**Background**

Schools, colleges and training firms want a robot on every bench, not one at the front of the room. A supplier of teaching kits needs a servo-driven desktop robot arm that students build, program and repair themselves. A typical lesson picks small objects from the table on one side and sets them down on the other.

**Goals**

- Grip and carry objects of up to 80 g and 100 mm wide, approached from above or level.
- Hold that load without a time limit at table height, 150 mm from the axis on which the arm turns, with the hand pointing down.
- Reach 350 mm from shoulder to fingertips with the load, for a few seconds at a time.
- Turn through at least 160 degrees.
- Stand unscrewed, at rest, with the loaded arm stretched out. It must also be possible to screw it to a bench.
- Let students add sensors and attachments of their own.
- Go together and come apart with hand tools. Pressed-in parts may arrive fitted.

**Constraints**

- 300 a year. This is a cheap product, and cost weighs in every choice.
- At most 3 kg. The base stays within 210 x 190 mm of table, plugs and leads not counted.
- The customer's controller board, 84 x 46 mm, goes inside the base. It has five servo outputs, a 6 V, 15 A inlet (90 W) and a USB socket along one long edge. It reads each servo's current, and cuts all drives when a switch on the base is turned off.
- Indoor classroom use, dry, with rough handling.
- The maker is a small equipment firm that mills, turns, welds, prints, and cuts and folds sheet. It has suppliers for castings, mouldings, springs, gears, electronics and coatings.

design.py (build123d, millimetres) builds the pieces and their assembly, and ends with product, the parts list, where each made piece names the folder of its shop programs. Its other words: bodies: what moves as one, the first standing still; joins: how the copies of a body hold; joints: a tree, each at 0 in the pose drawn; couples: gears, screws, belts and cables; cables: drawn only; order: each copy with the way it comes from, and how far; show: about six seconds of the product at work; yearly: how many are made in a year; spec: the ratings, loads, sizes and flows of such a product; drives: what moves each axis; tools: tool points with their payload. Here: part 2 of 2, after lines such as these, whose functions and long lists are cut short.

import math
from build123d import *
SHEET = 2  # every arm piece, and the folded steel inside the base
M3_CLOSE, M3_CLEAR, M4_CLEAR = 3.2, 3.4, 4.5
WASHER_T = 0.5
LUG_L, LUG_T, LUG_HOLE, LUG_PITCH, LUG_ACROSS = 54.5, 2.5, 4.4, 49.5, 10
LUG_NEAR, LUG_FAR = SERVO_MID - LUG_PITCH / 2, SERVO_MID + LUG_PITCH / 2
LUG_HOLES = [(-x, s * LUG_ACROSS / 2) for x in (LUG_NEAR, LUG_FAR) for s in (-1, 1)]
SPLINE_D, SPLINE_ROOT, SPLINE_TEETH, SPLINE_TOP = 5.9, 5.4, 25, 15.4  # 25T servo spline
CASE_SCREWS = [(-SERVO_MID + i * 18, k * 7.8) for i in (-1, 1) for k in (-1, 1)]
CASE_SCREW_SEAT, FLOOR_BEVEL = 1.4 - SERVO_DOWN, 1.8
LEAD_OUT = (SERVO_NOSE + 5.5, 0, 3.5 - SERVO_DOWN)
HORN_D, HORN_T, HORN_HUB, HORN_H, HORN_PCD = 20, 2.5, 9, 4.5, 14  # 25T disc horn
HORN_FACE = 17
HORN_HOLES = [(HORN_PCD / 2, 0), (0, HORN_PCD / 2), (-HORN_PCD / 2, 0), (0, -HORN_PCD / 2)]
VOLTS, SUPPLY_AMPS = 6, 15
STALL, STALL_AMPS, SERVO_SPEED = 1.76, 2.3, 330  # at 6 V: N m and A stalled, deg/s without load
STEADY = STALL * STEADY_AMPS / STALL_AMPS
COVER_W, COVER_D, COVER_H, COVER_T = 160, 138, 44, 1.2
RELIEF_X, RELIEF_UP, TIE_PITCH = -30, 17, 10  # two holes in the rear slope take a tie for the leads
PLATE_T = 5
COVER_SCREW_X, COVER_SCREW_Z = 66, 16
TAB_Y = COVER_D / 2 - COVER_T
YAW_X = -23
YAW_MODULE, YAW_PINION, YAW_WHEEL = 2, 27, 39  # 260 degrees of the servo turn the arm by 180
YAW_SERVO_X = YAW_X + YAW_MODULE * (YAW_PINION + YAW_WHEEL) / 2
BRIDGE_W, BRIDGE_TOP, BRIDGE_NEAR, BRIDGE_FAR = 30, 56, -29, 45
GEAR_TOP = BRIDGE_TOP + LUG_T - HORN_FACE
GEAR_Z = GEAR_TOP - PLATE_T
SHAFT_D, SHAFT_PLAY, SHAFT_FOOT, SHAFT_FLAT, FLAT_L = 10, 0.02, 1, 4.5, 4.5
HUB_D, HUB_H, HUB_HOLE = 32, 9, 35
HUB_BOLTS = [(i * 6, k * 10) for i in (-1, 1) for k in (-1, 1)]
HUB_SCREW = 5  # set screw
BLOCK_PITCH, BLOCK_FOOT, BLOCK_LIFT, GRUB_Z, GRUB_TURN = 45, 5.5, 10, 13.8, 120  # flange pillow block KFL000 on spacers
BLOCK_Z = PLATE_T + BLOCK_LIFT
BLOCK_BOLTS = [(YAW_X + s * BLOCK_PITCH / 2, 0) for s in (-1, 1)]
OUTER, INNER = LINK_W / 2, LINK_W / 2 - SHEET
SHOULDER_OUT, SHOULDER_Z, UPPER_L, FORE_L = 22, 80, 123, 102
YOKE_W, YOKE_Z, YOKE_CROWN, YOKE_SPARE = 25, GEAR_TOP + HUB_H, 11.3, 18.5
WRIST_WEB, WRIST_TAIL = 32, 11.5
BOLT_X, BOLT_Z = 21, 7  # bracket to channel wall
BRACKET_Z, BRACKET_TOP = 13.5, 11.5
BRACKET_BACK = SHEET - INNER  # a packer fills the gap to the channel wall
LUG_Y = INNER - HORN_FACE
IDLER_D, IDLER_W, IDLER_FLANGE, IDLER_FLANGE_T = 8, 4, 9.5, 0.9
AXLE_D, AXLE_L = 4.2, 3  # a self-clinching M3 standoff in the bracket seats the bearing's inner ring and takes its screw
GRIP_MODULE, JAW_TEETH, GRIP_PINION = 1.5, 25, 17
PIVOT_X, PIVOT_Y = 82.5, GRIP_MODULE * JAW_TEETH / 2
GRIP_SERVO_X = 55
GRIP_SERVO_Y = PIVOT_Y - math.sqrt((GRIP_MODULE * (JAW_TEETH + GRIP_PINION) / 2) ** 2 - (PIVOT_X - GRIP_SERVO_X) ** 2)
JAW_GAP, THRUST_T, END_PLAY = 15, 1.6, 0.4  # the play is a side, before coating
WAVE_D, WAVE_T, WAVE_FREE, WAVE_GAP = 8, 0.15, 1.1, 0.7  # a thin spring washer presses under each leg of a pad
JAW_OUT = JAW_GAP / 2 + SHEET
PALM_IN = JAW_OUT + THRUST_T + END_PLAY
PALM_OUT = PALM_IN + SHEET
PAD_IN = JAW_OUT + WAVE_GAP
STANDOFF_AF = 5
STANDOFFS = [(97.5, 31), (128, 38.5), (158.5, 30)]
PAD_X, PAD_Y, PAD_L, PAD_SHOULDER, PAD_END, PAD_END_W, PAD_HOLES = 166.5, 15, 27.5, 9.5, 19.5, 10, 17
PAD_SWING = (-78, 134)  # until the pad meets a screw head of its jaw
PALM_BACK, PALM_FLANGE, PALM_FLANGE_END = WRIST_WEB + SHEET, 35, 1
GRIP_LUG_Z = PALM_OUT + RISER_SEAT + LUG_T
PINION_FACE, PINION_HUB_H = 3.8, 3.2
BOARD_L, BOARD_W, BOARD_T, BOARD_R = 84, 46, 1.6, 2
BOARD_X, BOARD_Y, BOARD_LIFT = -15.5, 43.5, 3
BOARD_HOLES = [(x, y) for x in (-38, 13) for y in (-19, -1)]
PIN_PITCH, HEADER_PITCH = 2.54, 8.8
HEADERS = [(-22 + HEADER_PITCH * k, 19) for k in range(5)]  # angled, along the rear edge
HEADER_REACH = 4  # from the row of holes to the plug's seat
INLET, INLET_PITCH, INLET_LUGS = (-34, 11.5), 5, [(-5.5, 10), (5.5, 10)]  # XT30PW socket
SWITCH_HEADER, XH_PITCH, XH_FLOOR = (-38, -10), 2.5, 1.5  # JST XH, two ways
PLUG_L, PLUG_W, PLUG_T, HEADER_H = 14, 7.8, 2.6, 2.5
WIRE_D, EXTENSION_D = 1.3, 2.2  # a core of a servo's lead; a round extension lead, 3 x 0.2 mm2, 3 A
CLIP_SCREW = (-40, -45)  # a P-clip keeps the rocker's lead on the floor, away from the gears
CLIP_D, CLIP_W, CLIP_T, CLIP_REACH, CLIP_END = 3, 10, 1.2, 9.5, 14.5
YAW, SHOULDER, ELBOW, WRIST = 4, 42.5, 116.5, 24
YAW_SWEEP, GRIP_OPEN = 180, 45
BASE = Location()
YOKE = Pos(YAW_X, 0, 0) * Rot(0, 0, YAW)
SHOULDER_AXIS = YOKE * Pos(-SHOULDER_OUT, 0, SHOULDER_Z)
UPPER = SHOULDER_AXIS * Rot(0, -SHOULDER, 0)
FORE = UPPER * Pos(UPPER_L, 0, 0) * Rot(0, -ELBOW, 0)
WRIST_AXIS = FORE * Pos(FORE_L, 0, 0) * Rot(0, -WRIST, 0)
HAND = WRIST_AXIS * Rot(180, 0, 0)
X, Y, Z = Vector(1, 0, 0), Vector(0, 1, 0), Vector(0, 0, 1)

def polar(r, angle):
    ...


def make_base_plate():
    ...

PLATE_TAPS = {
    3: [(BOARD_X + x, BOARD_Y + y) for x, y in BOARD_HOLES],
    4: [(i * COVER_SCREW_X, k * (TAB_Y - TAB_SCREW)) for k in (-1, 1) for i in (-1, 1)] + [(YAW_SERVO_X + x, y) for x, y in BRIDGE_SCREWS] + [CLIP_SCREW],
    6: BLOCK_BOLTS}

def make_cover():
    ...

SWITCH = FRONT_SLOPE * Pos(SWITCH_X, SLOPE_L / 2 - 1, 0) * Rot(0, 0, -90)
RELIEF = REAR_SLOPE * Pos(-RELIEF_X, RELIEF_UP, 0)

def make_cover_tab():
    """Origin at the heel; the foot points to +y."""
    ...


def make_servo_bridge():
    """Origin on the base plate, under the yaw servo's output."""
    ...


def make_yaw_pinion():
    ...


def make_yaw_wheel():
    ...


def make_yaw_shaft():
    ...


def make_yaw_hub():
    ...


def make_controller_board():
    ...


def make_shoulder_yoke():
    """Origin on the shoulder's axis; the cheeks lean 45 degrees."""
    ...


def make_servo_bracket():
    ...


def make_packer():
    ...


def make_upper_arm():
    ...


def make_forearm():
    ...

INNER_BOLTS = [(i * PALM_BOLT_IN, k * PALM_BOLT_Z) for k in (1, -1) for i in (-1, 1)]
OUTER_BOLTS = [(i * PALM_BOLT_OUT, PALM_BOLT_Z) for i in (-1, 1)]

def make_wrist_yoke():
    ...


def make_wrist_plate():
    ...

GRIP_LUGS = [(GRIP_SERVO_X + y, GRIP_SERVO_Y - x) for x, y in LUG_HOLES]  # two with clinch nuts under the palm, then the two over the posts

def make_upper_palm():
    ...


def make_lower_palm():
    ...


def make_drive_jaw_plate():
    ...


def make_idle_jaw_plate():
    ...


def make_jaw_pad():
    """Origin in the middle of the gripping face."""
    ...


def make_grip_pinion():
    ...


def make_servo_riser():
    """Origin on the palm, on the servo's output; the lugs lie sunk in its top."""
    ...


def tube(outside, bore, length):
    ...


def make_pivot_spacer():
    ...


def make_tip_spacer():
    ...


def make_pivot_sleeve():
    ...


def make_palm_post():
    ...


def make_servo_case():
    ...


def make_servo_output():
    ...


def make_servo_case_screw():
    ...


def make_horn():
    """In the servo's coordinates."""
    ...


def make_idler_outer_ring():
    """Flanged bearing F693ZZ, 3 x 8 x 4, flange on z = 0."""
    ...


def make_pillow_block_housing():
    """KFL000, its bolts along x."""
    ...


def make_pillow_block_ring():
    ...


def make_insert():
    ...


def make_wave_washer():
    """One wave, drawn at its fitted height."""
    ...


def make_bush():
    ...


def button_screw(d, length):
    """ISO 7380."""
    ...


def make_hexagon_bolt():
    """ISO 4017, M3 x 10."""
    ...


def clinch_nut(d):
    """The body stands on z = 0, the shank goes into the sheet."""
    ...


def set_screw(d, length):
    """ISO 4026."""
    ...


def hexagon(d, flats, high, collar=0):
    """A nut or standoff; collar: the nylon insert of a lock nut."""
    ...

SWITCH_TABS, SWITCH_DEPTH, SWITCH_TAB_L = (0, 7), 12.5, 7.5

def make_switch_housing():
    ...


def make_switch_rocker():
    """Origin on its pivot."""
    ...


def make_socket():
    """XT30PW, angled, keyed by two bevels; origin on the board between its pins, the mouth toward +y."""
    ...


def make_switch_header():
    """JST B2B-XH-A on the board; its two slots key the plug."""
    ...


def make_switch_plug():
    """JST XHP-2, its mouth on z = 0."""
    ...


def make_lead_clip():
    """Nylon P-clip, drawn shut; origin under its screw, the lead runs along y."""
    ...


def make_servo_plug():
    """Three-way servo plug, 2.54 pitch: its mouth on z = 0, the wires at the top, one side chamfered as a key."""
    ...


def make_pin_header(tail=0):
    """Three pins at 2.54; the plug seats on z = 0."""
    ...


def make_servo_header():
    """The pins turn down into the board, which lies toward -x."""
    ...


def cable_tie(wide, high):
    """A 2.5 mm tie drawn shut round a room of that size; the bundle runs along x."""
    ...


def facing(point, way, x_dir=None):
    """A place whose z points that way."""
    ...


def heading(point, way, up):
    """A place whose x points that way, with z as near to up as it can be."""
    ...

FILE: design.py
def standing(point, up, way):
    """A place whose z points up, with x as near to that way as it can be."""
    z = Vector(up).normalized()
    return Location(Plane(point, x_dir=Vector(way) - z * z.dot(Vector(way)), z_dir=z))


FLIP, HALF_TURN = Rot(180, 0, 0), Rot(0, 0, 180)
BRACKETS = [UPPER, UPPER * Pos(UPPER_L, 0, 0) * HALF_TURN, FORE * Pos(FORE_L, 0, 0) * HALF_TURN]  # shoulder, elbow, wrist
IN_BRACKET = facing((0, LUG_Y, 0), Y, -X)
SERVOS = [facing((YAW_SERVO_X, 0, BRIDGE_TOP + LUG_T), -Z, -Y), *[b * IN_BRACKET for b in BRACKETS], HAND * facing((GRIP_SERVO_X, GRIP_SERVO_Y, GRIP_LUG_Z), -Z, -Y)]
YAW_PINION_TURN = -YAW * YAW_WHEEL / YAW_PINION
MESH = math.degrees(math.atan2(PIVOT_Y - GRIP_SERVO_Y, PIVOT_X - GRIP_SERVO_X))  # from the grip pinion to the drive jaw's pivot
GRIP_PINION_TURN = MESH + (MESH - 90) * JAW_TEETH / GRIP_PINION
HORNS = [facing((YAW_SERVO_X, 0, BRIDGE_TOP + LUG_T), -Z, X) * Rot(0, 0, -YAW_PINION_TURN),
         SHOULDER_AXIS * IN_BRACKET * Rot(0, 0, 45), FORE * HALF_TURN * IN_BRACKET, WRIST_AXIS * HALF_TURN * IN_BRACKET,
         HAND * facing((GRIP_SERVO_X, GRIP_SERVO_Y, GRIP_LUG_Z), -Z, X) * Rot(0, 0, -GRIP_PINION_TURN)]
IDLERS = [b * facing((0, -OUTER - IDLER_FLANGE_T, 0), Y) for b in BRACKETS]
JAWS = [HAND, HAND * FLIP]  # the drive jaw, the idle jaw
TABS = [facing((i * COVER_SCREW_X, k * TAB_Y, PLATE_T), Z, X * -k) for k in (-1, 1) for i in (-1, 1)]
BOARD = Pos(BOARD_X, BOARD_Y, PLATE_T + BOARD_LIFT)
HEADER_SEATS = [BOARD * facing((x, y + HEADER_REACH, BOARD_T + PIN_PITCH / 2), Y, Z) for x, y in HEADERS]
SWITCH_SEAT = BOARD * Pos(*SWITCH_HEADER, BOARD_T + XH_FLOOR)
CLIP = Pos(*CLIP_SCREW, PLATE_T) * Rot(0, 0, 90)
WALL_BOLTS = [b * Pos(BOLT_X, 0, z) for b in BRACKETS for z in (-BOLT_Z, BOLT_Z)]
GRUBS = [YOKE * facing((0, SHAFT_FLAT + 4, BLOCK_Z + GRUB_Z), Y), YOKE * Rot(0, 0, GRUB_TURN) * facing((0, (SHAFT_D - SHAFT_PLAY) / 2 + 4, BLOCK_Z + GRUB_Z), Y)]

# Each servo's lead is wound into a hank: its tie, and its plug's mouth
HANK_Y = OUTER + 8  # the elbow's hank is tied off beyond the far wall, so that the forearm passes it
HANKS = [heading((49, -31, 68), (0.1, -1, -0.35), (0, -0.3, 1)),
         YOKE * heading((-56, -3, 59.5), (-0.15, -0.8, -0.5), (0, -0.5, 1)),
         UPPER * heading((134, HANK_Y, -42), (-0.75, 0, -0.66), Y),
         HAND * heading((25.5, -3, -15), (0, 0, -1), (-1, 0.25, 0)),
         HAND * heading((81, -23, 34), (0.7, 0.1, -0.65), (0.6, 0.2, 0.8))]
PLUGS = [standing((27, -12, 77), (10, -10, -2), (0.6, 0.6, 1)),
         YOKE * standing((-41, 19, 56), (-6, -12, 3), (0.3, -0.3, 1)),
         UPPER * standing((106, HANK_Y, -74), (10, 0, 12), -Y),
         HAND * standing((26.3, -16, -22), Z, X),
         HAND * standing((75, -33, 45), (5, 0, -12), (0, -1, -0.3))]
LOOM_TIES = [UPPER * Pos(UPPER_L - LUG_FAR, 0, 0), FORE * Pos(FORE_L - LUG_FAR, 0, 0)]
LEAD_TIE = BRACKETS[1] * Pos(LUG_NEAR, -8, 0.2 - BRACKET_Z)  # holds the elbow servo's lead under its bracket, inside the sweep of the forearm's web
BUNDLE_H = 2 * EXTENSION_D

if __name__ == "__main__":
    case, output, case_screw, horn = make_servo_case(), make_servo_output(), make_servo_case_screw(), make_horn()
    bracket, packer, tab = make_servo_bracket(), make_packer(), make_cover_tab()
    drive_plate, idle_plate, pad, post = make_drive_jaw_plate(), make_idle_jaw_plate(), make_jaw_pad(), make_palm_post()
    pivot_spacer, tip_spacer, sleeve = make_pivot_spacer(), make_tip_spacer(), make_pivot_sleeve()
    outer_ring, inner_ring, axle = make_idler_outer_ring(), tube(4.6, 3, IDLER_W), tube(AXLE_D, 3, AXLE_L)
    plug, header, pins, hank_tie, loom_tie = make_servo_plug(), make_servo_header(), make_pin_header(), cable_tie(8.4, 4.4), cable_tie(LUG_ACROSS - 1, 7.5)
    nut, washer, standoff, thrust = hexagon(3, 5.5, 2.4), tube(7, 3.2, WASHER_T), hexagon(3, STANDOFF_AF, JAW_GAP), tube(12, 6.4, THRUST_T)
    lock_nut, pivot_nut, bright_nut = hexagon(3, 5.5, 2.4, 1.6), hexagon(4, 7, 3.2, 1.8), hexagon(3, 5.5, 2.4)
    block_spacer, board_spacer, grub = tube(12, 6.4, BLOCK_LIFT), tube(6, 3.2, BOARD_LIFT), set_screw(4, 4)
    block_screw, wall_bolt, wave_washer = button_screw(6, 20), make_hexagon_bolt(), make_wave_washer()
    m3 = {length: button_screw(3, length) for length in (6, 8, 10, 20, 25)}
    m4 = {length: button_screw(4, length) for length in (6, 35)}
    insert, tab_nut, riser_nut, flange_nut = make_insert(), clinch_nut(4), clinch_nut(3), clinch_nut(3)
    horn_screw, hub_screw, tip_screw, wrist_screw = button_screw(3, 5), button_screw(3, 20), button_screw(3, 30), button_screw(3, 8)
    axle_screw = button_screw(3, 8)  # at elbow and wrist it goes in from outside, and ends short of the servo's floor
    assembly = Compound(children=[
        BASE * make_base_plate(),  # Base plate-1
        BASE * make_cover(),  # Cover-1
        *[t * tab for t in TABS],  # Cover tab
        *[t * facing((0, SHEET, COVER_SCREW_Z - PLATE_T), Y) * tab_nut for t in TABS],  # Tab nut
        *[Pos(x, y, PLATE_T + SHEET) * m4[6] for x, y in PLATE_TAPS[4][:-1]],  # Plate screw
        *[t * facing((0, -COVER_T, COVER_SCREW_Z - PLATE_T), -Y) * m4[6] for t in TABS],  # Cover screw
        SWITCH * make_switch_housing(),  # Switch housing-1
        SWITCH * Pos(0, 0, 1) * Rot(0, -10, 0) * make_switch_rocker(),  # Switch rocker-1
        BOARD * Pos(*INLET, BOARD_T) * make_socket(),  # Power socket-1
        BOARD * Pos(*SWITCH_HEADER, BOARD_T) * make_switch_header(),  # Switch header-1
        SWITCH_SEAT * make_switch_plug(),  # Switch plug-1
        CLIP * make_lead_clip(),  # Lead clip-1
        CLIP * Pos(0, 0, 2 * CLIP_T) * button_screw(4, 6),  # Clip screw-1
        BOARD * make_controller_board(),  # Controller board-1
        *[BOARD * Pos(x, y, -BOARD_LIFT) * board_spacer for x, y in BOARD_HOLES],  # Board spacer
        *[BOARD * Pos(x, y, BOARD_T) * m3[8] for x, y in BOARD_HOLES],  # Board screw
        *[h * header for h in HEADER_SEATS],  # Servo header
        *[h * plug for h in HEADER_SEATS],  # Extension plug
        Pos(YAW_X, 0, PLATE_T) * make_bush(),  # Foot bush-1
        *[Pos(x, y, PLATE_T) * block_spacer for x, y in BLOCK_BOLTS],  # Block spacer
        Pos(YAW_X, 0, BLOCK_Z) * make_pillow_block_housing(),  # Pillow block housing-1
        *[Pos(x, y, BLOCK_Z + BLOCK_FOOT) * block_screw for x, y in BLOCK_BOLTS],  # Block screw
        YOKE * Pos(0, 0, BLOCK_Z) * make_pillow_block_ring(),  # Pillow block ring-1
        *[g * grub for g in GRUBS],  # Grub screw
        YOKE * Pos(0, 0, SHAFT_FOOT) * make_yaw_shaft(),  # Yaw shaft-1
        YOKE * Pos(0, 0, GEAR_Z) * make_yaw_wheel(),  # Yaw wheel-1
        YOKE * Pos(0, 0, GEAR_TOP) * make_yaw_hub(),  # Yaw hub-1
        YOKE * facing((0, SHAFT_FLAT + 10, GEAR_TOP + HUB_H / 2), Y) * set_screw(HUB_SCREW, 10),  # Hub set screw-1
        *[YOKE * Pos(x, y, GEAR_Z) * FLIP * hub_screw for x, y in HUB_BOLTS],  # Hub screw
        *[YOKE * Pos(x, y, YOKE_Z + SHEET) * bright_nut for x, y in HUB_BOLTS],  # Yoke nut
        Pos(YAW_SERVO_X, 0, PLATE_T) * make_servo_bridge(),  # Servo bridge-1
        HORNS[0] * Pos(0, 0, HORN_FACE) * make_yaw_pinion(),  # Yaw pinion-1
        *[HORNS[0] * Pos(x, y, HORN_FACE + PLATE_T) * m3[8] for x, y in HORN_HOLES],  # Yaw pinion screw
        *[s * case for s in SERVOS],  # Servo case
        *[s * Pos(x, y, CASE_SCREW_SEAT) * FLIP * case_screw for s in SERVOS for x, y in CASE_SCREWS],  # Servo case screw
        *[h * output for h in HORNS],  # Servo output
        *[h * horn for h in HORNS],  # Horn
        *[h * Pos(0, 0, HORN_FACE) * m3[6] for h in HORNS],  # Horn centre screw
        *[h * Pos(x, y, HORN_FACE + SHEET) * horn_screw for h in HORNS[1:4] for x, y in HORN_HOLES],  # Horn screw
        *[s * Pos(x, y, -WASHER_T if s in SERVOS[::4] else LUG_T) * washer for s in SERVOS for x, y in LUG_HOLES],  # Lug washer
        *[SERVOS[0] * Pos(x, y, -WASHER_T) * FLIP * m3[8] for x, y in LUG_HOLES],  # Lug screw
        *[s * Pos(x, y, LUG_T + WASHER_T) * m3[8] for s in SERVOS[1:4] for x, y in LUG_HOLES],  # Lug screw
        *[SERVOS[0] * Pos(x, y, LUG_T + SHEET) * Rot(0, 0, 30) * nut for x, y in LUG_HOLES],  # Lug nut
        *[s * Pos(x, y, -SHEET) * FLIP * Rot(0, 0, 30) * nut for s in SERVOS[1:4] for x, y in LUG_HOLES],  # Lug nut
        SHOULDER_AXIS * make_shoulder_yoke(),  # Shoulder yoke-1
        UPPER * make_upper_arm(),  # Upper arm-1
        FORE * make_forearm(),  # Forearm-1
        *[b * bracket for b in BRACKETS],  # Servo bracket
        *[b * facing((BOLT_X, -INNER, 0), Y) * packer for b in BRACKETS],  # Packer
        *[w * facing((0, BRACKET_BACK + SHEET, 0), Y) * wall_bolt for w in WALL_BOLTS],  # Back wall screw
        *[w * facing((0, INNER - SHEET, 0), -Y) * m3[8] for w in WALL_BOLTS],  # Front wall screw
        *[w * facing((0, -OUTER, 0), -Y) * nut for w in WALL_BOLTS],  # Back wall nut
        *[w * facing((0, OUTER, 0), Y) * nut for w in WALL_BOLTS],  # Front wall nut
        *[i * outer_ring for i in IDLERS],  # Idler outer ring
        *[i * inner_ring for i in IDLERS],  # Idler inner ring
        *[i * Pos(0, 0, IDLER_W) * axle for i in IDLERS],  # Axle standoff
        IDLERS[0] * Pos(0, 0, IDLER_W + AXLE_L) * m3[10],  # Idler screw-1
        *[i * FLIP * axle_screw for i in IDLERS[1:]],  # Axle screw
        IDLERS[0] * FLIP * nut,  # Idler nut-1
        HAND * make_wrist_yoke(),  # Wrist yoke-1
        HAND * facing((WRIST_WEB, 0, 0), X) * make_wrist_plate(),  # Wrist plate-1
        HAND * make_upper_palm(),  # Upper palm-1
        *[HAND * Pos(x, y, PALM_IN) * FLIP * riser_nut for x, y in GRIP_LUGS[:2]],  # Riser nut
        HAND * make_lower_palm(),  # Lower palm-1
        *[HAND * facing((WRIST_WEB - SHEET, y, z), -X) * m3[10] for y, z in INNER_BOLTS],  # Palm screw
        *[HAND * facing((WRIST_WEB, y, z), -X) * wrist_screw for y, z in OUTER_BOLTS],  # Wrist plate screw
        *[HAND * facing((PALM_BACK + SHEET, y, z), X) * nut for y, z in OUTER_BOLTS],  # Palm nut
        *[HAND * facing((PALM_BACK + SHEET, y, z), X) * flange_nut for y, z in INNER_BOLTS],  # Flange nut
        HAND * facing((GRIP_SERVO_X, GRIP_SERVO_Y, PALM_OUT), Z, -Y) * make_servo_riser(),  # Servo riser-1
        *[HAND * Pos(x, y, GRIP_LUG_Z + WASHER_T) * m3[20] for x, y in GRIP_LUGS[:2]],  # Riser screw
        *[HAND * Pos(x, y, GRIP_LUG_Z + WASHER_T) * m3[25] for x, y in GRIP_LUGS[2:]],  # Post screw
        *[HAND * Pos(x, y, -PALM_IN) * post for x, y in GRIP_LUGS[2:]],  # Palm post
        *[HAND * Pos(x, y, 0) * side * Pos(0, 0, PALM_IN) * insert for side in (BASE, FLIP) for x, y in GRIP_LUGS[2:]],  # Post insert
        *[HAND * Pos(x, y, -PALM_OUT) * FLIP * m3[8] for x, y in GRIP_LUGS[2:]],  # Post foot screw
        HORNS[4] * Pos(0, 0, HORN_FACE + PINION_HUB_H + PINION_FACE) * FLIP * make_grip_pinion(),  # Grip pinion-1
        *[HORNS[4] * Pos(x, y, HORN_FACE + PINION_HUB_H + PINION_FACE) * m3[10] for x, y in HORN_HOLES],  # Grip pinion screw
        *[HAND * Pos(PIVOT_X, s * PIVOT_Y, -PALM_IN) * sleeve for s in (1, -1)],  # Pivot sleeve
        *[HAND * Pos(PIVOT_X, s * PIVOT_Y, PALM_OUT) * m4[35] for s in (1, -1)],  # Pivot screw
        *[HAND * Pos(PIVOT_X, s * PIVOT_Y, -PALM_OUT) * FLIP * pivot_nut for s in (1, -1)],  # Pivot nut
        *[HAND * Pos(PIVOT_X, s * PIVOT_Y, z) * thrust for z in (PALM_IN - THRUST_T, -PALM_IN) for s in (1, -1)],  # Thrust washer
        *[JAWS[0] * Pos(0, 0, z) * drive_plate for z in (-JAW_OUT, JAW_GAP / 2)],  # Drive jaw plate
        *[JAWS[1] * Pos(0, 0, z) * idle_plate for z in (-JAW_OUT, JAW_GAP / 2)],  # Idle jaw plate
        *[j * Pos(x, y, -JAW_GAP / 2) * standoff for j in JAWS for x, y in STANDOFFS],  # Standoff
        *[j * Pos(x, y, 0) * side * Pos(0, 0, JAW_OUT) * m3[6] for j in JAWS for side in (FLIP, BASE) for x, y in STANDOFFS],  # Standoff screw
        *[j * Pos(PIVOT_X, PIVOT_Y, -JAW_GAP / 2) * pivot_spacer for j in JAWS],  # Pivot spacer
        *[j * Pos(PAD_X, PAD_Y, -JAW_GAP / 2) * tip_spacer for j in JAWS],  # Tip spacer
        *[j * Pos(PAD_X, 0, 0) * pad for j in JAWS],  # Jaw pad
        *[j * Pos(PAD_X, PAD_Y, 0) * side * Pos(0, 0, JAW_OUT) * wave_washer for j in JAWS for side in (BASE, FLIP)],  # Wave washer
        *[HAND * Pos(PAD_X, s * PAD_Y, PAD_IN + SHEET) * tip_screw for s in (1, -1)],  # Tip screw
        *[HAND * Pos(PAD_X, s * PAD_Y, -PAD_IN - SHEET) * FLIP * lock_nut for s in (1, -1)],  # Lock nut
        *[h * hank_tie for h in HANKS],  # Hank tie
        *[p * plug for p in PLUGS],  # Servo plug
        *[p * pins for p in PLUGS],  # Extension pins
        *[t * Pos(0, INNER + 3.75, 0) * Rot(-90, 0, 0) * loom_tie for t in LOOM_TIES],  # Loom tie
        LEAD_TIE * cable_tie(TIE_PITCH - 1, SHEET + 1.6),  # Lead tie-1
        RELIEF * Pos(0, 0, (BUNDLE_H - COVER_T) / 2) * cable_tie(TIE_PITCH - 1, BUNDLE_H + COVER_T),  # Relief tie-1
    ])


# ======== The product
def point(frame, *p):
    return [round(v, 3) for v in (frame * Pos(*p)).position]


def toward(frame, *v):
    return [round(c, 5) for c in (frame * Pos(*v)).position - frame.position]


def copies(name, *numbers):
    return [f"{name}-{n}" for n in numbers]


def set_of(name, k, size=4):
    """The k-th set of copies, counted from 0."""
    return copies(name, *range(k * size + 1, (k + 1) * size + 1))


def servo(k):
    return [f"Servo case-{k + 1}", *set_of("Servo case screw", k)]


def lugs(k):
    return set_of("Lug washer", k) + set_of("Lug screw", k) + set_of("Lug nut", k)


def driven(k):
    return [f"{name}-{k + 1}" for name in ("Servo output", "Horn", "Horn centre screw")]


def holder(k):
    """Bracket k with its servo, bolts and the idler's axle."""
    return [*[f"{name}-{k + 1}" for name in ("Servo bracket", "Packer", "Idler inner ring", "Axle standoff")], f"Axle screw-{k}" if k else "Idler screw-1", *servo(k + 1), *lugs(k + 1),
            *[c for name in ("Back wall screw", "Front wall screw", "Back wall nut", "Front wall nut") for c in set_of(name, k, 2)]]


def cheeks(k):
    """What turns with the link that bracket k drives."""
    return [*driven(k + 1), *set_of("Horn screw", k), f"Idler outer ring-{k + 1}"]


def hank(k):
    return [f"{name}-{k + 1}" for name in ("Hank tie", "Servo plug", "Extension pins")]


def jaw(k, plate):
    return [*copies(plate, 1, 2), *set_of("Standoff", k, 3), *set_of("Standoff screw", k, 6), *set_of("Wave washer", k, 2), f"Pivot spacer-{k + 1}", f"Tip spacer-{k + 1}"]


def swivel(k):
    return [f"{name}-{k + 1}" for name in ("Jaw pad", "Tip screw", "Lock nut")]


def put(names, frame, *moves):
    """A step of the order; the moves lead from its place outward, in that frame."""
    names = [names] if isinstance(names, str) else names
    if len(moves) > 1:
        return {"put": names, "path": [toward(frame, *m) for m in moves]}
    return {"put": names, "from": toward(frame, *Vector(moves[0]).normalized()), "travel": round(Vector(moves[0]).length, 1)}


def servo_unit(k):
    return servo(k) + [f"Servo output-{k + 1}"]


def bracket_steps(k):
    """The front screws are driven through the back wall's empty holes. The back ones have hexagon heads, which are gripped from the open side while their nuts are driven."""
    b = BRACKETS[k]
    return [{"group": f"bracket {k + 1}", "steps": [{"put": [f"Servo bracket-{k + 1}"]}, put(f"Axle standoff-{k + 1}", b, Y * 15)]}, put(f"@bracket {k + 1}", b, -Z * 40),
            put(set_of("Front wall screw", k, 2), b, -Y * 14, Z * 30), put(set_of("Front wall nut", k, 2), b, Y * 10), put(f"Packer-{k + 1}", b, Z * 30),
            put(set_of("Back wall screw", k, 2), b, Y * 14, Z * 30), put(set_of("Back wall nut", k, 2), b, -Y * 10)]


def servo_steps(k):
    """The servo of bracket k, its horn fitted first."""
    b = BRACKETS[k]
    return [{"group": f"servo {k + 2}", "steps": [{"put": servo_unit(k + 1)}, put(f"Horn-{k + 2}", b, Y * 10)]}, put(f"@servo {k + 2}", b, Z * 40),
            put(set_of("Lug washer", k + 1), b, Y * 3, Z * 40), put(set_of("Lug screw", k + 1), b, Y * 9, Z * 40), put(set_of("Lug nut", k + 1), b, -Y * 5, Z * 40)]


def horn_steps(k):
    return [put(f"Horn centre screw-{k + 2}", BRACKETS[k], Y * 15), put(set_of("Horn screw", k), BRACKETS[k], Y * 15)]


def fork_steps(k, fork):
    """The bearing is pressed to its flange in the bare fork, on an anvil between the cheeks."""
    return [{"put": [fork]}, put([f"Idler outer ring-{k + 1}", f"Idler inner ring-{k + 1}"], BRACKETS[k], -Y * 15)]


def jaw_steps(k, plate):
    j = JAWS[k]
    return {"group": plate, "steps": [
        {"put": [f"{plate}-1"]}, put(set_of("Standoff", k, 3), j, Z * 20), put(set_of("Standoff screw", 2 * k, 3), j, -Z * 12),
        put([f"Pivot spacer-{k + 1}", f"Tip spacer-{k + 1}"], j, Z * 20), put(f"{plate}-2", j, Z * 10), put(set_of("Standoff screw", 2 * k + 1, 3), j, Z * 12),
        put(f"Wave washer-{2 * k + 1}", j, Z * 10), put(f"Wave washer-{2 * k + 2}", j, -Z * 10),  # held on by a dab of grease until the screw is in
        put(f"Jaw pad-{k + 1}", j, -Y * 25), put(f"Tip screw-{k + 1}", HAND, Z * 35), put(f"Lock nut-{k + 1}", HAND, -Z * 12)]}


# Each horn goes on with its servo powered and driven to the pose as drawn, counted from the middle of its 270 degrees the way the joint's range runs:
# yaw 6 (the timing holes face each other at the middle), shoulder -72, elbow -90, wrist -24, grip -33. The horn's four holes and 25 teeth clock it within 2 degrees.
# The controller trims the rest with a pin in each bracket's index hole, at shoulder 2.5, elbow 116.5 and wrist 24, and with the jaws shut.
# Threads without a lock nut get thread-locker, and all teeth grease.
ORDER = [
    *[{"group": f"tab {n}", "steps": [{"put": [f"Cover tab-{n}"]}, put(f"Tab nut-{n}", t, Y * 25)]} for n, t in enumerate(TABS, 1)],
    {"put": ["Base plate-1"]}, put("Foot bush-1", BASE, Z * 15), *[put(f"@tab {n}", BASE, Z * 20) for n in range(1, 5)], put(set_of("Plate screw", 0), BASE, Z * 25),
    {"group": "board", "steps": [{"put": ["Controller board-1"]}, put([*set_of("Servo header", 0, 5), "Power socket-1", "Switch header-1"], BASE, Z * 15)]},
    put(set_of("Board spacer", 0), BASE, Z * 35), put("@board", BASE, Z * 35), put(set_of("Board screw", 0), BASE, Z * 35),
    put(copies("Block spacer", 1, 2), BASE, Z * 30), put(["Pillow block housing-1", "Pillow block ring-1"], BASE, Z * 25),
    {"group": "spindle", "steps": [{"put": ["Yaw shaft-1"]}, put("Yaw wheel-1", YOKE, Z * 25), put("Yaw hub-1", YOKE, Z * 20), put(set_of("Hub screw", 0), YOKE, -Z * 40), put("Hub set screw-1", YOKE, Y * 15)]},
    put("@spindle", BASE, Z * 40), put(copies("Block screw", 1, 2), BASE, Z * 60),  # the shaft, seated in the bush, centres the loose block before its screws are tightened
    *[put(f"Grub screw-{n}", g, Z * 80) for n, g in enumerate(GRUBS, 1)],
    {"group": "yaw drive", "steps": [
        {"put": ["Servo bridge-1"]}, put(servo_unit(0), BASE, Z * 25), put(set_of("Lug washer", 0), BASE, Z * 3, X * 30), put(set_of("Lug screw", 0), BASE, Z * 10, X * 30), put(set_of("Lug nut", 0), BASE, -Z * 55),
        put("Horn-1", BASE, -Z * 45), put("Horn centre screw-1", BASE, -Z * 45), put("Yaw pinion-1", BASE, -Z * 2, Y * 4, -Z * 45), put(set_of("Yaw pinion screw", 0), BASE, -Z * 45)]},
    put("@yaw drive", BASE, Z * 60), put(set_of("Plate screw", 1), BASE, Z * 90),
    put("Switch plug-1", BASE, Z * 12, -X * 40), put("Lead clip-1", BASE, Z * 25), put("Clip screw-1", BASE, Z * 45),  # the rocker's lead is laid with the cover standing beside the base
    {"group": "cover", "steps": [{"put": ["Cover-1"]}, put(["Switch housing-1", "Switch rocker-1"], SWITCH, Z * 30)]},
    put("@cover", BASE, Z * 90), put(copies("Cover screw", 1, 2), BASE, -Y * 15), put(copies("Cover screw", 3, 4), BASE, Y * 15),
    {"group": "yoke", "steps": fork_steps(0, "Shoulder yoke-1")}, put("@yoke", BASE, Z * 45), put(set_of("Yoke nut", 0), BASE, Z * 45),
    {"group": "upper arm", "steps": [{"put": ["Upper arm-1"]}, *bracket_steps(0), *bracket_steps(1), *servo_steps(1)]},
    put("@upper arm", UPPER, X * 70), put("Idler screw-1", UPPER, Y * 14, Z * 40), put("Idler nut-1", UPPER, -Y * 12), *servo_steps(0), *horn_steps(0),
    {"group": "forearm", "steps": [*fork_steps(1, "Forearm-1"), *bracket_steps(2), *servo_steps(2)]},
    put("@forearm", FORE, -Z * 50), *horn_steps(1), put("Axle screw-1", BRACKETS[1], -Y * 15),
    {"group": "wrist yoke", "steps": fork_steps(2, "Wrist yoke-1")},
    {"group": "lower palm", "steps": [{"put": ["Lower palm-1"]}, put(copies("Flange nut", 3, 4), HAND, X * 15)]},
    jaw_steps(0, "Drive jaw plate"), jaw_steps(1, "Idle jaw plate"),
    *[{"group": f"post {n}", "steps": [{"put": [f"Palm post-{n}"]}, put(f"Post insert-{n}", HAND, Z * 10), put(f"Post insert-{n + 2}", HAND, -Z * 10)]} for n in (1, 2)],

    {"group": "gripper", "steps": [
        {"put": ["Upper palm-1"]}, put(copies("Flange nut", 1, 2), HAND, X * 15), put(copies("Riser nut", 1, 2), HAND, -Z * 15),
        put("Servo riser-1", HAND, Z * 20), put(servo_unit(4), HAND, Z * 25), put(set_of("Lug washer", 4), HAND, Z * 4, X * 30), put(copies("Riser screw", 1, 2), HAND, Z * 20.2, X * 30),
        put("Horn-5", HAND, -Z * 25), put("Horn centre screw-5", HAND, -Z * 25), put("Grip pinion-1", HAND, -Z * 25), put(set_of("Grip pinion screw", 0), HAND, -Z * 25),
        put(copies("Pivot screw", 1, 2), HAND, Z * 50), put(copies("Pivot sleeve", 1, 2), HAND, -Z * 40), put(copies("Thrust washer", 1, 2), HAND, -Z * 40),
        put("@Drive jaw plate", HAND, -Z * 40), put("@Idle jaw plate", HAND, -Z * 40), put(copies("Thrust washer", 3, 4), HAND, -Z * 15),
        put("@post 1", HAND, -Z * 40), put("@post 2", HAND, -Z * 40), put(copies("Post screw", 1, 2), HAND, Z * 55), put("@lower palm", HAND, -Z * 25),
        put(copies("Pivot nut", 1, 2), HAND, -Z * 15), put(copies("Post foot screw", 1, 2), HAND, -Z * 15),
        put("Wrist plate-1", HAND, -X * 10), put("@wrist yoke", HAND, -X * 10), put(set_of("Palm screw", 0), HAND, -X * 55),
        put("Palm nut-1", HAND, -Y * 20), put("Palm nut-2", HAND, Y * 20), put(copies("Wrist plate screw", 1, 2), HAND, -X * 55)]},
    put("@gripper", HAND, X * 50), *horn_steps(2), put("Axle screw-2", BRACKETS[2], -Y * 15),
    *[step for k, p in enumerate(PLUGS) for step in (put(f"Servo plug-{k + 1}", p, -Z * 30), put(f"Extension pins-{k + 1}", p, -Z * 20))],
    put(set_of("Extension plug", 0, 5), BASE, Y * 25),
    {"put": [*set_of("Hank tie", 0, 5), *copies("Loom tie", 1, 2), "Lead tie-1", "Relief tie-1"], "in_place": "tied"},
]


# ---- Cables. A station is (body, place, direction, the way across a flat lead)
def station(body, frame, at, way, across=Y):
    return body, Vector(point(frame, *at)), Vector(toward(frame, *way)).normalized(), Vector(toward(frame, *across))


def cable(d, finish, stations):
    return {"d": d, "finish": finish, "through": [[body, [round(v, 2) for v in at], [round(v, 3) for v in way]] for body, at, way, _ in stations]}


def flat_lead(stations):
    """Ground, plus and signal side by side, without a twist between two stations."""
    laid = []
    for body, at, way, across in stations:
        across = (across - way * across.dot(way)).normalized()
        if laid:
            before, side = laid[-1][2:]
            across *= math.copysign(1, across.dot(side - (before + way) * (side.dot(way) / (1.001 + before.dot(way)))))
        laid.append((body, at, way, across))
    return [cable(WIRE_D, colour, [(body, at + across * k * WIRE_D, way, across) for body, at, way, across in laid])
            for k, colour in ((-1, "#5b2f2a plastic"), (0, "#d92b22 plastic"), (1, "#f08a2c plastic"))]


def coils(body, frame, loops, half=5.8):
    """Loops on alternate sides of a tie, each (length, sideways, lift)."""
    stations = [station(body, frame, (0, -2, -WIRE_D), X)]
    for k, (long, y, lift) in enumerate(loops):
        s, z = (-1) ** k, (k - 1) * WIRE_D / 2
        stations += [station(body, frame, (s * (long - half), y - s * half, z + lift), X * s), station(body, frame, (s * long, y, z + lift), Y * s, X),
                     station(body, frame, (s * (long - half), y + s * half, z + lift), X * -s), station(body, frame, (0, 2 * s, z), X * -s)]
    return stations


SERVO_BODIES = ["base", "upper arm", "upper arm", "forearm", "hand"]
HANK_BODIES = ["base", "yoke", "upper arm", "hand", "hand"]
LOOPS = [[(29, 1, -1), (17, 4, 2), (23, 0, 1)], [(21, 0, -1), (17, 0, 1), (19, -2, 1)], [(21, 0, -1), (19, 1, 0), (23, -1, 1), (17, -1, 2)],
         [(29, 0, 2), (27, 0, 2), (27, 2, -4)], [(23, 0, -1), (25, 3, -1), (25, -1, 1)]]
LEAD_INS = [[], [station("yoke", YOKE, (-43, -9, 70), (-1, 0.2, 0), Y)],
            [station("upper arm", UPPER, (145.5, 9, -9), (0.1, 0.3, -1)), station("upper arm", LEAD_TIE, (-3, 0, -1.1), X), station("upper arm", UPPER, (120, 17, -15.5), (-0.5, 1, -0.2), X),
             station("upper arm", UPPER, (120, 32, -21), (0.6, 0.6, -0.4), Z), station("upper arm", UPPER, (139, HANK_Y - 2, -29), (0.5, 0, -1), X)],
            [station("hand", HAND, (23, -9, 2), (0.3, 0.2, -1))], [station("hand", HAND, (62, -27, 50), (1, 0, -0.7), Z)]]
LEAD_OUTS = [[], [], [], [station("hand", HAND, (26, -9, 0), -Y, X)], []]
CABLES = []
for k, body in enumerate(HANK_BODIES):
    wound = coils(body, HANKS[k], LOOPS[k])
    if k == 4:
        wound.pop()  # the grip's last loop runs straight into its plug
    CABLES += flat_lead([station(SERVO_BODIES[k], SERVOS[k], LEAD_OUT, X), *LEAD_INS[k], *wound, *LEAD_OUTS[k], station(body, PLUGS[k], (0, 0, PLUG_L), -Z)])


def along_upper_arm(y, z):
    return [station("upper arm", UPPER, (x, OUTER + y + out, z), -X) for x, out in ((UPPER_L - LUG_FAR, 0), (BOLT_X + 6, 0), (8, 5))]


def along_forearm(y, z):
    """From the wrist to a slack bow round the elbow's axis."""
    return [*[station("forearm", FORE, (x, OUTER + y + out, z), -X) for x, out in ((FORE_L - BOLT_X, 0.5), (FORE_L - LUG_FAR, 0), (26, 1), (10, 7))],
            station("upper arm", UPPER, (UPPER_L - 8, OUTER + y + 11, -9 - z), (-1, -0.1, -0.3)), station("upper arm", UPPER, (UPPER_L - BOLT_X, OUTER + y + 6, -5), (-1, -0.55, 0.5))]


def in_bundle(k):
    """Where lead k lies under the tie on the rear slope: three below, two on top."""
    return (k - 2) * EXTENSION_D / 2, EXTENSION_D * (0.5 + 0.87 * (k % 2))


def into_base(k):
    """From the yoke's far cheek, in a bow with slack for a quarter turn each way."""
    y, z = in_bundle(k)
    return [station("yoke", YOKE, (-12, 35 + z, 58 + y), (1, 0.1, -0.5)), station("base", BASE, (-1 + y, 39 - y, 46 + z), (1, 0.1, 0)),
            station("base", BASE, (13 + y, 51, 44.5 + z), (0, 1, -0.5)), *to_header(k)]


def to_header(k):
    """Along the rear slope through the tie, and round from behind into the plug."""
    y, z = in_bundle(k)
    return [*[station("base", RELIEF, (x, -y, z), X) for x in (-20, 0)], station("base", RELIEF, (14 + y, -9, z + 8), (0, -1, 0.9)),
            station("base", HEADER_SEATS[k], (10 + z, -4 * k, PLUG_L + 11), (-1, 0.4 * k, 0.3)), station("base", HEADER_SEATS[k], (0, 0, PLUG_L), -Z)]


def from_plug(k):
    return station(HANK_BODIES[k], PLUGS[k], (0, 0, -HEADER_H), -Z)


# The extension leads run on the far side of the arm
EXTENSIONS = [
    [from_plug(0), station("base", BASE, (17, 2, 72), (0, 1, -1)), station("base", BASE, (14, 34, 49), (-0.1, 1, -0.2)), *into_base(0)[2:]],
    [from_plug(1), station("yoke", YOKE, (-30, 34, 54), (1, 0.5, 0)), *into_base(1)],
    [from_plug(2), station("upper arm", UPPER, (97, HANK_Y + 9, -84), Y), station("upper arm", UPPER, (100, HANK_Y + 18, -70), (0.2, 0, 1)),
     station("upper arm", UPPER, (102, HANK_Y, -14), (-0.1, -0.3, 1)), *along_upper_arm(3.5, -1.2), *into_base(2)],
    [from_plug(3), station("hand", HAND, (24, -25, -34), (-0.3, -1, 0)), station("hand", HAND, (12, -38, -19), (-0.7, -0.1, 1)), *along_forearm(1.2, 1.2), *along_upper_arm(1.2, 1.2), *into_base(3)],
    [from_plug(4), station("hand", HAND, (66, -37.5, 52), (-0.7, -0.6, -0.3)), station("hand", HAND, (44, -42, 24), (-0.5, -0.1, -1)), station("hand", HAND, (18, -41, 2), (-1, 0.1, -0.1)),
     *along_forearm(1.2, -1.2), *along_upper_arm(1.2, -1.2), *into_base(4)]]
CABLES += [cable(EXTENSION_D, "black rubber", way) for way in EXTENSIONS]

for s, tab_x in zip((-1, 1), SWITCH_TABS):  # the rocker's pair, 0.25 mm2: from its plug through the clip, then in a slack bow on the floor, for the cover's lift
    side, floor = s * WIRE_D / 2, PLATE_T + WIRE_D / 2
    CABLES.append(cable(WIRE_D, "red plastic", [
        station("base", SWITCH_SEAT, (0, s * XH_PITCH / 2, 7.5), Z), station("base", BASE, (-60 + side, 24, 25), (-0.6, -1, -0.2)), station("base", BASE, (-66 + side, 0, floor), -Y),
        station("base", BASE, (-55 + side, -42, floor), (0.2, -1, 0)), *[station("base", CLIP, (side - CLIP_REACH, y, CLIP_T + CLIP_D / 2), -Y) for y in (CLIP_W / 2, -CLIP_W / 2)],
        *[station("base", BASE, (x + side, y + side, floor), way) for x, y, way in ((-20, -38, X), (-10, -50, -Y), (-1, -63, X), (7, -50, Y), (15, -38, X), (23, -50, -Y), (32, -63, X))],
        station("base", BASE, (41 - side, -50, 11), (0, 1, 0.3)), station("base", BASE, (51, -35 + side, 13), X), station("base", SWITCH, (tab_x, 0, -SWITCH_DEPTH - SWITCH_TAB_L), Z)]))

BLACK, BRIGHT, LILAC = "#2b2a2b paint", "nickel", "#9a97b4 plastic"
SERVO = f"hobby servo standard 60 g, digital, metal gears, 270 deg, {VOLTS} V, {STALL} N m, {STALL_AMPS} A stalled"
IDLER, BLOCK = "flanged ball bearing F693ZZ, 3 x 8 x 4", "flange pillow block ball bearing KFL000, shaft 10"
ROCKER = "snap-in rocker switch KCD1-101, 21 x 15, 1-pole, 10 A"


def made(name, material, finish):
    return {name: {"folder": name.lower().replace(" ", "_"), "material": material, "finish": finish}}


def fastener(size, finish, *names):
    return {name: {"bought": size, "finish": finish} for name in names}


def thread(d, pitch, start, end, male=False):
    return {"male": male, "d": d, "pitch": pitch, "from": list(start), "to": list(end)}


def hinge(name, on, moves, frame, at, axis, **more):
    return {"name": name, "type": "hinge", "on": on, "moves": moves, "at": point(frame, *at), "axis": toward(frame, *axis), **more}


def drive(joint, k, ratio=1, efficiency=1):
    return {"joint": joint, "by": [f"Servo case-{k + 1}", f"Servo output-{k + 1}"], "rated": round(STEADY * ratio * efficiency, 2), "peak": round(STALL * ratio * efficiency, 2),
            "speed": round(SERVO_SPEED / ratio), "brake": False}


PIECES = {}
for name in ("Servo bracket", "Packer", "Upper arm", "Forearm", "Wrist yoke", "Wrist plate", "Upper palm", "Lower palm", "Drive jaw plate", "Idle jaw plate", "Jaw pad"):
    PIECES |= made(name, "aluminium 5052-H32", BLACK)
for name in ("Base plate", "Cover tab", "Servo bridge"):
    PIECES |= made(name, "mild steel S235", BLACK)
for name in ("Servo riser", "Pivot spacer", "Tip spacer"):
    PIECES |= made(name, "PETG", LILAC)
PIECES |= {
    **made("Shoulder yoke", "steel S355MC", BLACK),  # aluminium would bend under a push at the elbow
    **made("Cover", "steel DC01", "#737a85 paint"), **made("Palm post", "PETG", "black plastic"),
    **made("Yaw pinion", "mild steel S235", "blackened steel"), **made("Yaw wheel", "mild steel S235", "blackened steel"),
    **made("Yaw shaft", "steel C45", "steel"), **made("Pivot sleeve", "brass C360", "brass"),
    **made("Yaw hub", "aluminium 6061-T6", "black anodised"), **made("Grip pinion", "aluminium 6061-T6", "black anodised"),
    **made("Controller board", "FR4", "green plastic"),
    "Servo case": {"bought": SERVO, "material": "pa6, glass-filled", "finish": "#333238 plastic", "grams": 58},
    "Servo case screw": {"bought": SERVO, "material": "steel", "finish": BRIGHT, "grams": 0.2},
    "Servo output": {"bought": SERVO, "material": "brass", "finish": "brass", "grams": 1.2, "threads": [thread(3, 0.5, (0, 0, SPLINE_TOP), (0, 0, SPLINE_TOP - 6))]},
    "Horn": {"bought": "aluminium disc horn 25T, 20 mm, four M3 on 14", "material": "aluminium", "finish": "aluminium", "grams": 2.2,
             "threads": [thread(3, 0.5, (x, y, HORN_FACE), (x, y, HORN_FACE - HORN_T)) for x, y in HORN_HOLES]},
    "Idler outer ring": {"bought": IDLER, "material": "bearing steel", "finish": "steel", "grams": 0.7},
    "Idler inner ring": {"bought": IDLER, "material": "bearing steel", "finish": "steel", "grams": 0.25},
    "Pillow block housing": {"bought": BLOCK, "material": "zinc", "finish": "zinc", "grams": 48},
    "Pillow block ring": {"bought": BLOCK, "material": "bearing steel", "finish": "steel", "grams": 14,
                          "threads": [thread(4, 0.7, (*polar(8.5, a), GRUB_Z), (*polar(5, a), GRUB_Z)) for a in (90, 90 + GRUB_TURN)]},
    "Foot bush": {"bought": "flanged sintered bush 10 x 16 x 8, flange 22 x 3", "material": "sintered bronze SINT-A50, oil-soaked", "finish": "bronze, brass-coloured", "grams": 10},
    "Block spacer": {"bought": "aluminium round spacer M6 x 10, plain, outside 12", "material": "aluminium", "finish": "aluminium", "grams": 2.2},
    "Board spacer": {"bought": "round spacer M3 x 3, bore 3.2, outside 6, nylon", "material": "pa66", "finish": "white plastic", "grams": 0.07},
    "Thrust washer": {"bought": "plastic washer M6, 6.4 x 12 x 1.6, nylon", "material": "pa66", "finish": "black plastic", "grams": 0.15},
    "Wave washer": {"bought": f"wave spring washer {M3_CLOSE} x {WAVE_D} x {WAVE_T}, one wave, free height {WAVE_FREE}, 12 N", "material": "spring steel", "finish": "blackened steel", "grams": 0.05, "flexible": True},
    "Standoff": {"bought": "nickel-plated brass standoff M3 x 15, 5 across flats, tapped right through", "material": "brass", "finish": BRIGHT, "grams": 2,
                 "threads": [thread(3, 0.5, (0, 0, z), (0, 0, JAW_GAP / 2)) for z in (0, JAW_GAP)]},
    "Switch housing": {"bought": ROCKER, "material": "pa66", "finish": "black plastic", "grams": 3},
    "Switch rocker": {"bought": ROCKER, "material": "pa66", "finish": "black plastic", "grams": 1},
    "Power socket": {"bought": f"XT30PW-M power socket for boards, angled, keyed, {SUPPLY_AMPS} A", "material": "brass", "finish": "yellow plastic", "grams": 1.2},
    "Switch header": {"bought": "JST B2B-XH-A header for boards, two ways, keyed, 3 A", "material": "brass", "finish": "white plastic", "grams": 0.3},
    "Switch plug": {"bought": "JST XHP-2 plug, two ways, keyed, 3 A", "material": "pa66", "finish": "white plastic", "grams": 0.2},
    "Lead clip": {"bought": "nylon P-clip 3 mm, 10 wide, M4, black", "material": "pa6", "finish": "black plastic", "grams": 0.5, "flexible": True},
    "Servo header": {"bought": "three-pin header for boards, angled, 2.54 mm, 3 A", "material": "brass", "finish": "black plastic", "grams": 0.2},
    "Servo plug": {"bought": "three-way servo plug, 2.54 mm pitch, 3 A", "material": "pa66", "finish": "black plastic", "grams": 0.5},
    "Extension plug": {"bought": "three-way servo plug, 2.54 mm pitch, 3 A", "material": "pa66", "finish": "black plastic", "grams": 0.5},
    "Extension pins": {"bought": "three-way pin plug, 2.54 mm pitch, 3 A", "material": "brass", "finish": "black plastic", "grams": 0.2},
    **{name: {"bought": "cable tie 2.5 x 100, nylon, 80 N", "material": "pa66", "finish": "black plastic", "grams": 0.2, "flexible": True} for name in ("Hank tie", "Loom tie", "Lead tie", "Relief tie")},
    **fastener("ISO7380 M3x6", "blackened steel", "Horn centre screw", "Standoff screw"), **fastener("ISO7380 M3x5", BRIGHT, "Horn screw"),
    **fastener("ISO7380 M3x8", "blackened steel", "Board screw", "Yaw pinion screw", "Lug screw", "Front wall screw", "Post foot screw", "Axle screw"), **fastener("ISO7380 M3x8", BRIGHT, "Wrist plate screw"),
    **fastener("ISO7380 M3x10", "blackened steel", "Idler screw", "Palm screw", "Grip pinion screw"), **fastener("ISO4017 M3x10", "blackened steel", "Back wall screw"),
    **fastener("ISO7380 M3x20", "blackened steel", "Riser screw"), **fastener("ISO7380 M3x20", BRIGHT, "Hub screw"),
    **fastener("ISO7380 M3x30", "blackened steel", "Tip screw"), **fastener("ISO7380 M3x25", "blackened steel", "Post screw"), **fastener("INSERT M3x5", "brass", "Post insert"),
    **fastener("ISO7380 M4x6", "blackened steel", "Plate screw", "Cover screw", "Clip screw"), **fastener("ISO7380 M4x35", "blackened steel", "Pivot screw"),
    **fastener("ISO7380 M6x20", "blackened steel", "Block screw"), **fastener("STANDOFF M3x3", "zinc steel", "Axle standoff"),
    **fastener("CLINCH M4", "zinc steel", "Tab nut"), **fastener("CLINCH M3", "zinc steel", "Riser nut", "Flange nut"),
    **fastener("ISO4026 M4x4", "blackened steel", "Grub screw"), **fastener("ISO4026 M5x10", "blackened steel", "Hub set screw"),
    **fastener("ISO4032 M3", "blackened steel", "Lug nut", "Back wall nut", "Front wall nut", "Idler nut", "Palm nut"), **fastener("ISO4032 M3", BRIGHT, "Yoke nut"),
    **fastener("ISO10511 M3", BRIGHT, "Lock nut"), **fastener("ISO10511 M4", BRIGHT, "Pivot nut"), **fastener("ISO7089 M3", "blackened steel", "Lug washer"),
}

product = {
    "name": "Five-servo desktop robot arm",
    "yearly": 300,
    "pieces": PIECES,
    "bodies": {  # each hank and its plug hang loose on their leads, and are listed with the nearest link
        "base": ["Base plate-1"],
        "rocker": ["Switch rocker-1"],
        "yaw pinion": [*driven(0), "Yaw pinion-1", *set_of("Yaw pinion screw", 0)],
        "yoke": ["Yaw shaft-1", "Yaw wheel-1", "Yaw hub-1", "Hub set screw-1", "Pillow block ring-1", *copies("Grub screw", 1, 2), *set_of("Hub screw", 0), *set_of("Yoke nut", 0),
                 "Shoulder yoke-1", *cheeks(0), *hank(1)],
        "upper arm": ["Upper arm-1", *holder(0), *holder(1), "Idler nut-1", "Loom tie-1", "Lead tie-1", *hank(2)],
        "forearm": ["Forearm-1", *cheeks(1), *holder(2), "Loom tie-2"],
        "hand": ["Wrist yoke-1", *cheeks(2), "Wrist plate-1", "Upper palm-1", "Lower palm-1", "Servo riser-1", *servo(4), *set_of("Lug washer", 4), *set_of("Palm screw", 0), *set_of("Flange nut", 0), *copies("Palm nut", 1, 2),
                 *[c for name in ("Wrist plate screw", "Riser screw", "Post screw", "Palm post", "Post foot screw", "Pivot sleeve", "Pivot screw", "Pivot nut") for c in copies(name, 1, 2)],
                 *set_of("Thrust washer", 0), *set_of("Post insert", 0), *copies("Riser nut", 1, 2), *hank(3), *hank(4)],
        "grip pinion": [*driven(4), "Grip pinion-1", *set_of("Grip pinion screw", 0)],
        "drive jaw": jaw(0, "Drive jaw plate"),
        "idle jaw": jaw(1, "Idle jaw plate"),
        "drive pad": swivel(0),
        "idle pad": swivel(1),
    },
    "joins": [["Foot bush-1", "Base plate-1", "press"], ["Switch housing-1", "Cover-1", "snap"],
              *[[f"Idler outer ring-{k + 1}", link, "press"] for k, link in enumerate(("Shoulder yoke-1", "Forearm-1", "Wrist yoke-1"))],
              *[[f"Servo header-{n}", "Controller board-1", "solder"] for n in range(1, 6)],
              ["Power socket-1", "Controller board-1", "solder"], ["Switch header-1", "Controller board-1", "solder"],
              *[[f"Extension plug-{n}", f"Servo header-{n}", "press"] for n in range(1, 6)],  # plugged: sprung contacts grip the pins
              ["Switch plug-1", "Switch header-1", "press"],  # plugged likewise
              *[[f"Extension pins-{n}", f"Servo plug-{n}", "press"] for n in range(1, 6)],
              *[[f"Post insert-{n}", f"Palm post-{2 - n % 2}", "press"] for n in range(1, 5)],  # knurled, and melted in with a hot tip
              *[[f"Tab nut-{n}", f"Cover tab-{n}", "press"] for n in range(1, 5)], *[[f"Riser nut-{n}", "Upper palm-1", "press"] for n in (1, 2)],
              *[[f"Flange nut-{n}", "Upper palm-1" if n < 3 else "Lower palm-1", "press"] for n in range(1, 5)], *[[f"Axle standoff-{n}", f"Servo bracket-{n}", "press"] for n in (1, 2, 3)],
              ["Loom tie-1", "Upper arm-1", "tie"], ["Loom tie-2", "Forearm-1", "tie"], ["Lead tie-1", "Servo bracket-2", "tie"], ["Relief tie-1", "Cover-1", "tie"]],
    "joints": [
        hinge("yaw", "base", "yoke", YOKE, Z * GEAR_TOP, Z, range=[-YAW_SWEEP / 2 - YAW, YAW_SWEEP / 2 - YAW]),
        hinge("yaw pinion", "base", "yaw pinion", BASE, (YAW_SERVO_X, 0, GEAR_TOP), Z),
        hinge("shoulder", "yoke", "upper arm", UPPER, (0, 0, 0), -Y, range=[-8, 152]),  # leaning back, it ends just short of the yoke's far cheek
        hinge("elbow", "upper arm", "forearm", FORE, (0, 0, 0), Y, range=[0, 180]),
        hinge("wrist", "forearm", "hand", WRIST_AXIS, (0, 0, 0), Y, range=[WRIST - 90, WRIST + 90]),
        hinge("grip", "hand", "drive jaw", HAND, (PIVOT_X, PIVOT_Y, 0), Z, range=[0, GRIP_OPEN]),
        hinge("idle jaw", "hand", "idle jaw", HAND, (PIVOT_X, -PIVOT_Y, 0), Z),
        hinge("grip pinion", "hand", "grip pinion", HAND, (GRIP_SERVO_X, GRIP_SERVO_Y, PALM_OUT), Z),
        # Each pad turns stiffly with its screw, against about 15 N mm from its two wave washers: its own weight (0.5 N mm) leaves it where it is,
        # the grip (80 N mm) lays it flat on the work, and shutting the jaws squares it again
        *[hinge(f"{side} pad", f"{side} jaw", f"{side} pad", j, (PAD_X, PAD_Y, 0), Z, range=list(PAD_SWING), after={"grip": GRIP_OPEN}, holds_by=[f"Wave washer-{2 * k + 1}", f"Jaw pad-{k + 1}"])
          for k, (side, j) in enumerate(zip(("drive", "idle"), JAWS))],
        hinge("switch", "base", "rocker", SWITCH, (0, 0, 1), Y, range=[0, 20], holds_by=["Switch housing-1", "Switch rocker-1"]),
    ],
    "couples": [{"follows": "yaw pinion", "drive": "yaw", "ratio": -YAW_WHEEL / YAW_PINION, "between": ["Yaw pinion-1", "Yaw wheel-1"]},
                {"follows": "grip pinion", "drive": "grip", "ratio": -JAW_TEETH / GRIP_PINION, "between": ["Grip pinion-1", "Drive jaw plate-2"]},
                {"follows": "idle jaw", "drive": "grip", "ratio": -1, "between": ["Idle jaw plate-1", "Drive jaw plate-2"]}],
    "drives": [drive("yaw", 0, YAW_WHEEL / YAW_PINION, 0.9), drive("shoulder", 1), drive("elbow", 2), drive("wrist", 3), drive("grip", 4, JAW_TEETH / GRIP_PINION, 0.9)],
    # With the payload the elbow bears 0.78 N m at most, within its rating. So does the shoulder at table height, to 175 from the yaw axis with the hand down and to 270 with it stretched.
    # Level at the full reach of 405 the shoulder bears 1.49 N m, 85% of its stall torque: a pose for seconds, which the controller times by the servo's current
    "tools": [{"on": "Upper palm-1", "at": point(HAND, PAD_X, 0, 0), "payload_kg": 0.08}],
    # Servo rail, 6 V 15 A from an outside supply, against 11.6 A with all five servos stalled: keyed XT30 socket (15 A), self-resetting main fuse (8 A for good, the peak for a minute),
    # and two 50 A MOSFETs back to back. They conduct only while the rocker (1 mA, by its plugged pair) is on and the supply is the right way round and under 7 V, so the rocker cuts every drive.
    # Each servo has a header at the rear edge, a self-resetting fuse that holds 1.5 A and opens at its lead's 3 A, and a shunt. Extension, plugs and lead bear 3 A; plus is the middle pin, so a reversed plug does no harm.
    # Logic rail, 5 V 50 mA, tapped ahead of the main fuse: a 0.2 A fuse, a diode, a store capacitor and a low-drop regulator feed the Nano, which stays awake when the drives are cut.
    # Its pins D10, D9, D6, D5 and D3 pulse yaw, shoulder, elbow, wrist and grip, each by its extension and hank;
    # A4 to A0 read their currents, so that it backs off a blocked joint and stops the jaws at 1 A, 6 N a pad.
    # Each servo holds its own H-bridge and potentiometer; there is no brake, fan or other sensor.
    "cables": CABLES,
    "order": ORDER,
    "show": [{"move": {"switch": 20}, "seconds": 0.3},
             {"move": {"yaw": 70, "shoulder": 38, "elbow": 38, "wrist": -55, "grip": 35}, "seconds": 1.1},
             {"move": {"shoulder": 54, "elbow": 27, "wrist": -60}, "seconds": 0.6}, {"move": {"grip": 8, "drive pad": -8, "idle pad": -8}, "seconds": 0.4},
             {"move": {"yaw": -4, "shoulder": 27, "elbow": 45, "wrist": -55}, "seconds": 0.9},
             {"move": {"yaw": -78, "shoulder": 54, "elbow": 27, "wrist": -60}, "seconds": 0.9}, {"move": {"grip": 35}, "seconds": 0.4},
             {"move": {"yaw": -25, "shoulder": 25, "elbow": 95, "wrist": 10}, "seconds": 1.2},
             {"move": {"yaw": 0, "shoulder": 0, "elbow": 0, "wrist": 0, "grip": 0, "drive pad": 0, "idle pad": 0}, "seconds": 1.1}],
    "spec": {"grams": 2500, "volts": VOLTS, "watts": VOLTS * SUPPLY_AMPS},
}
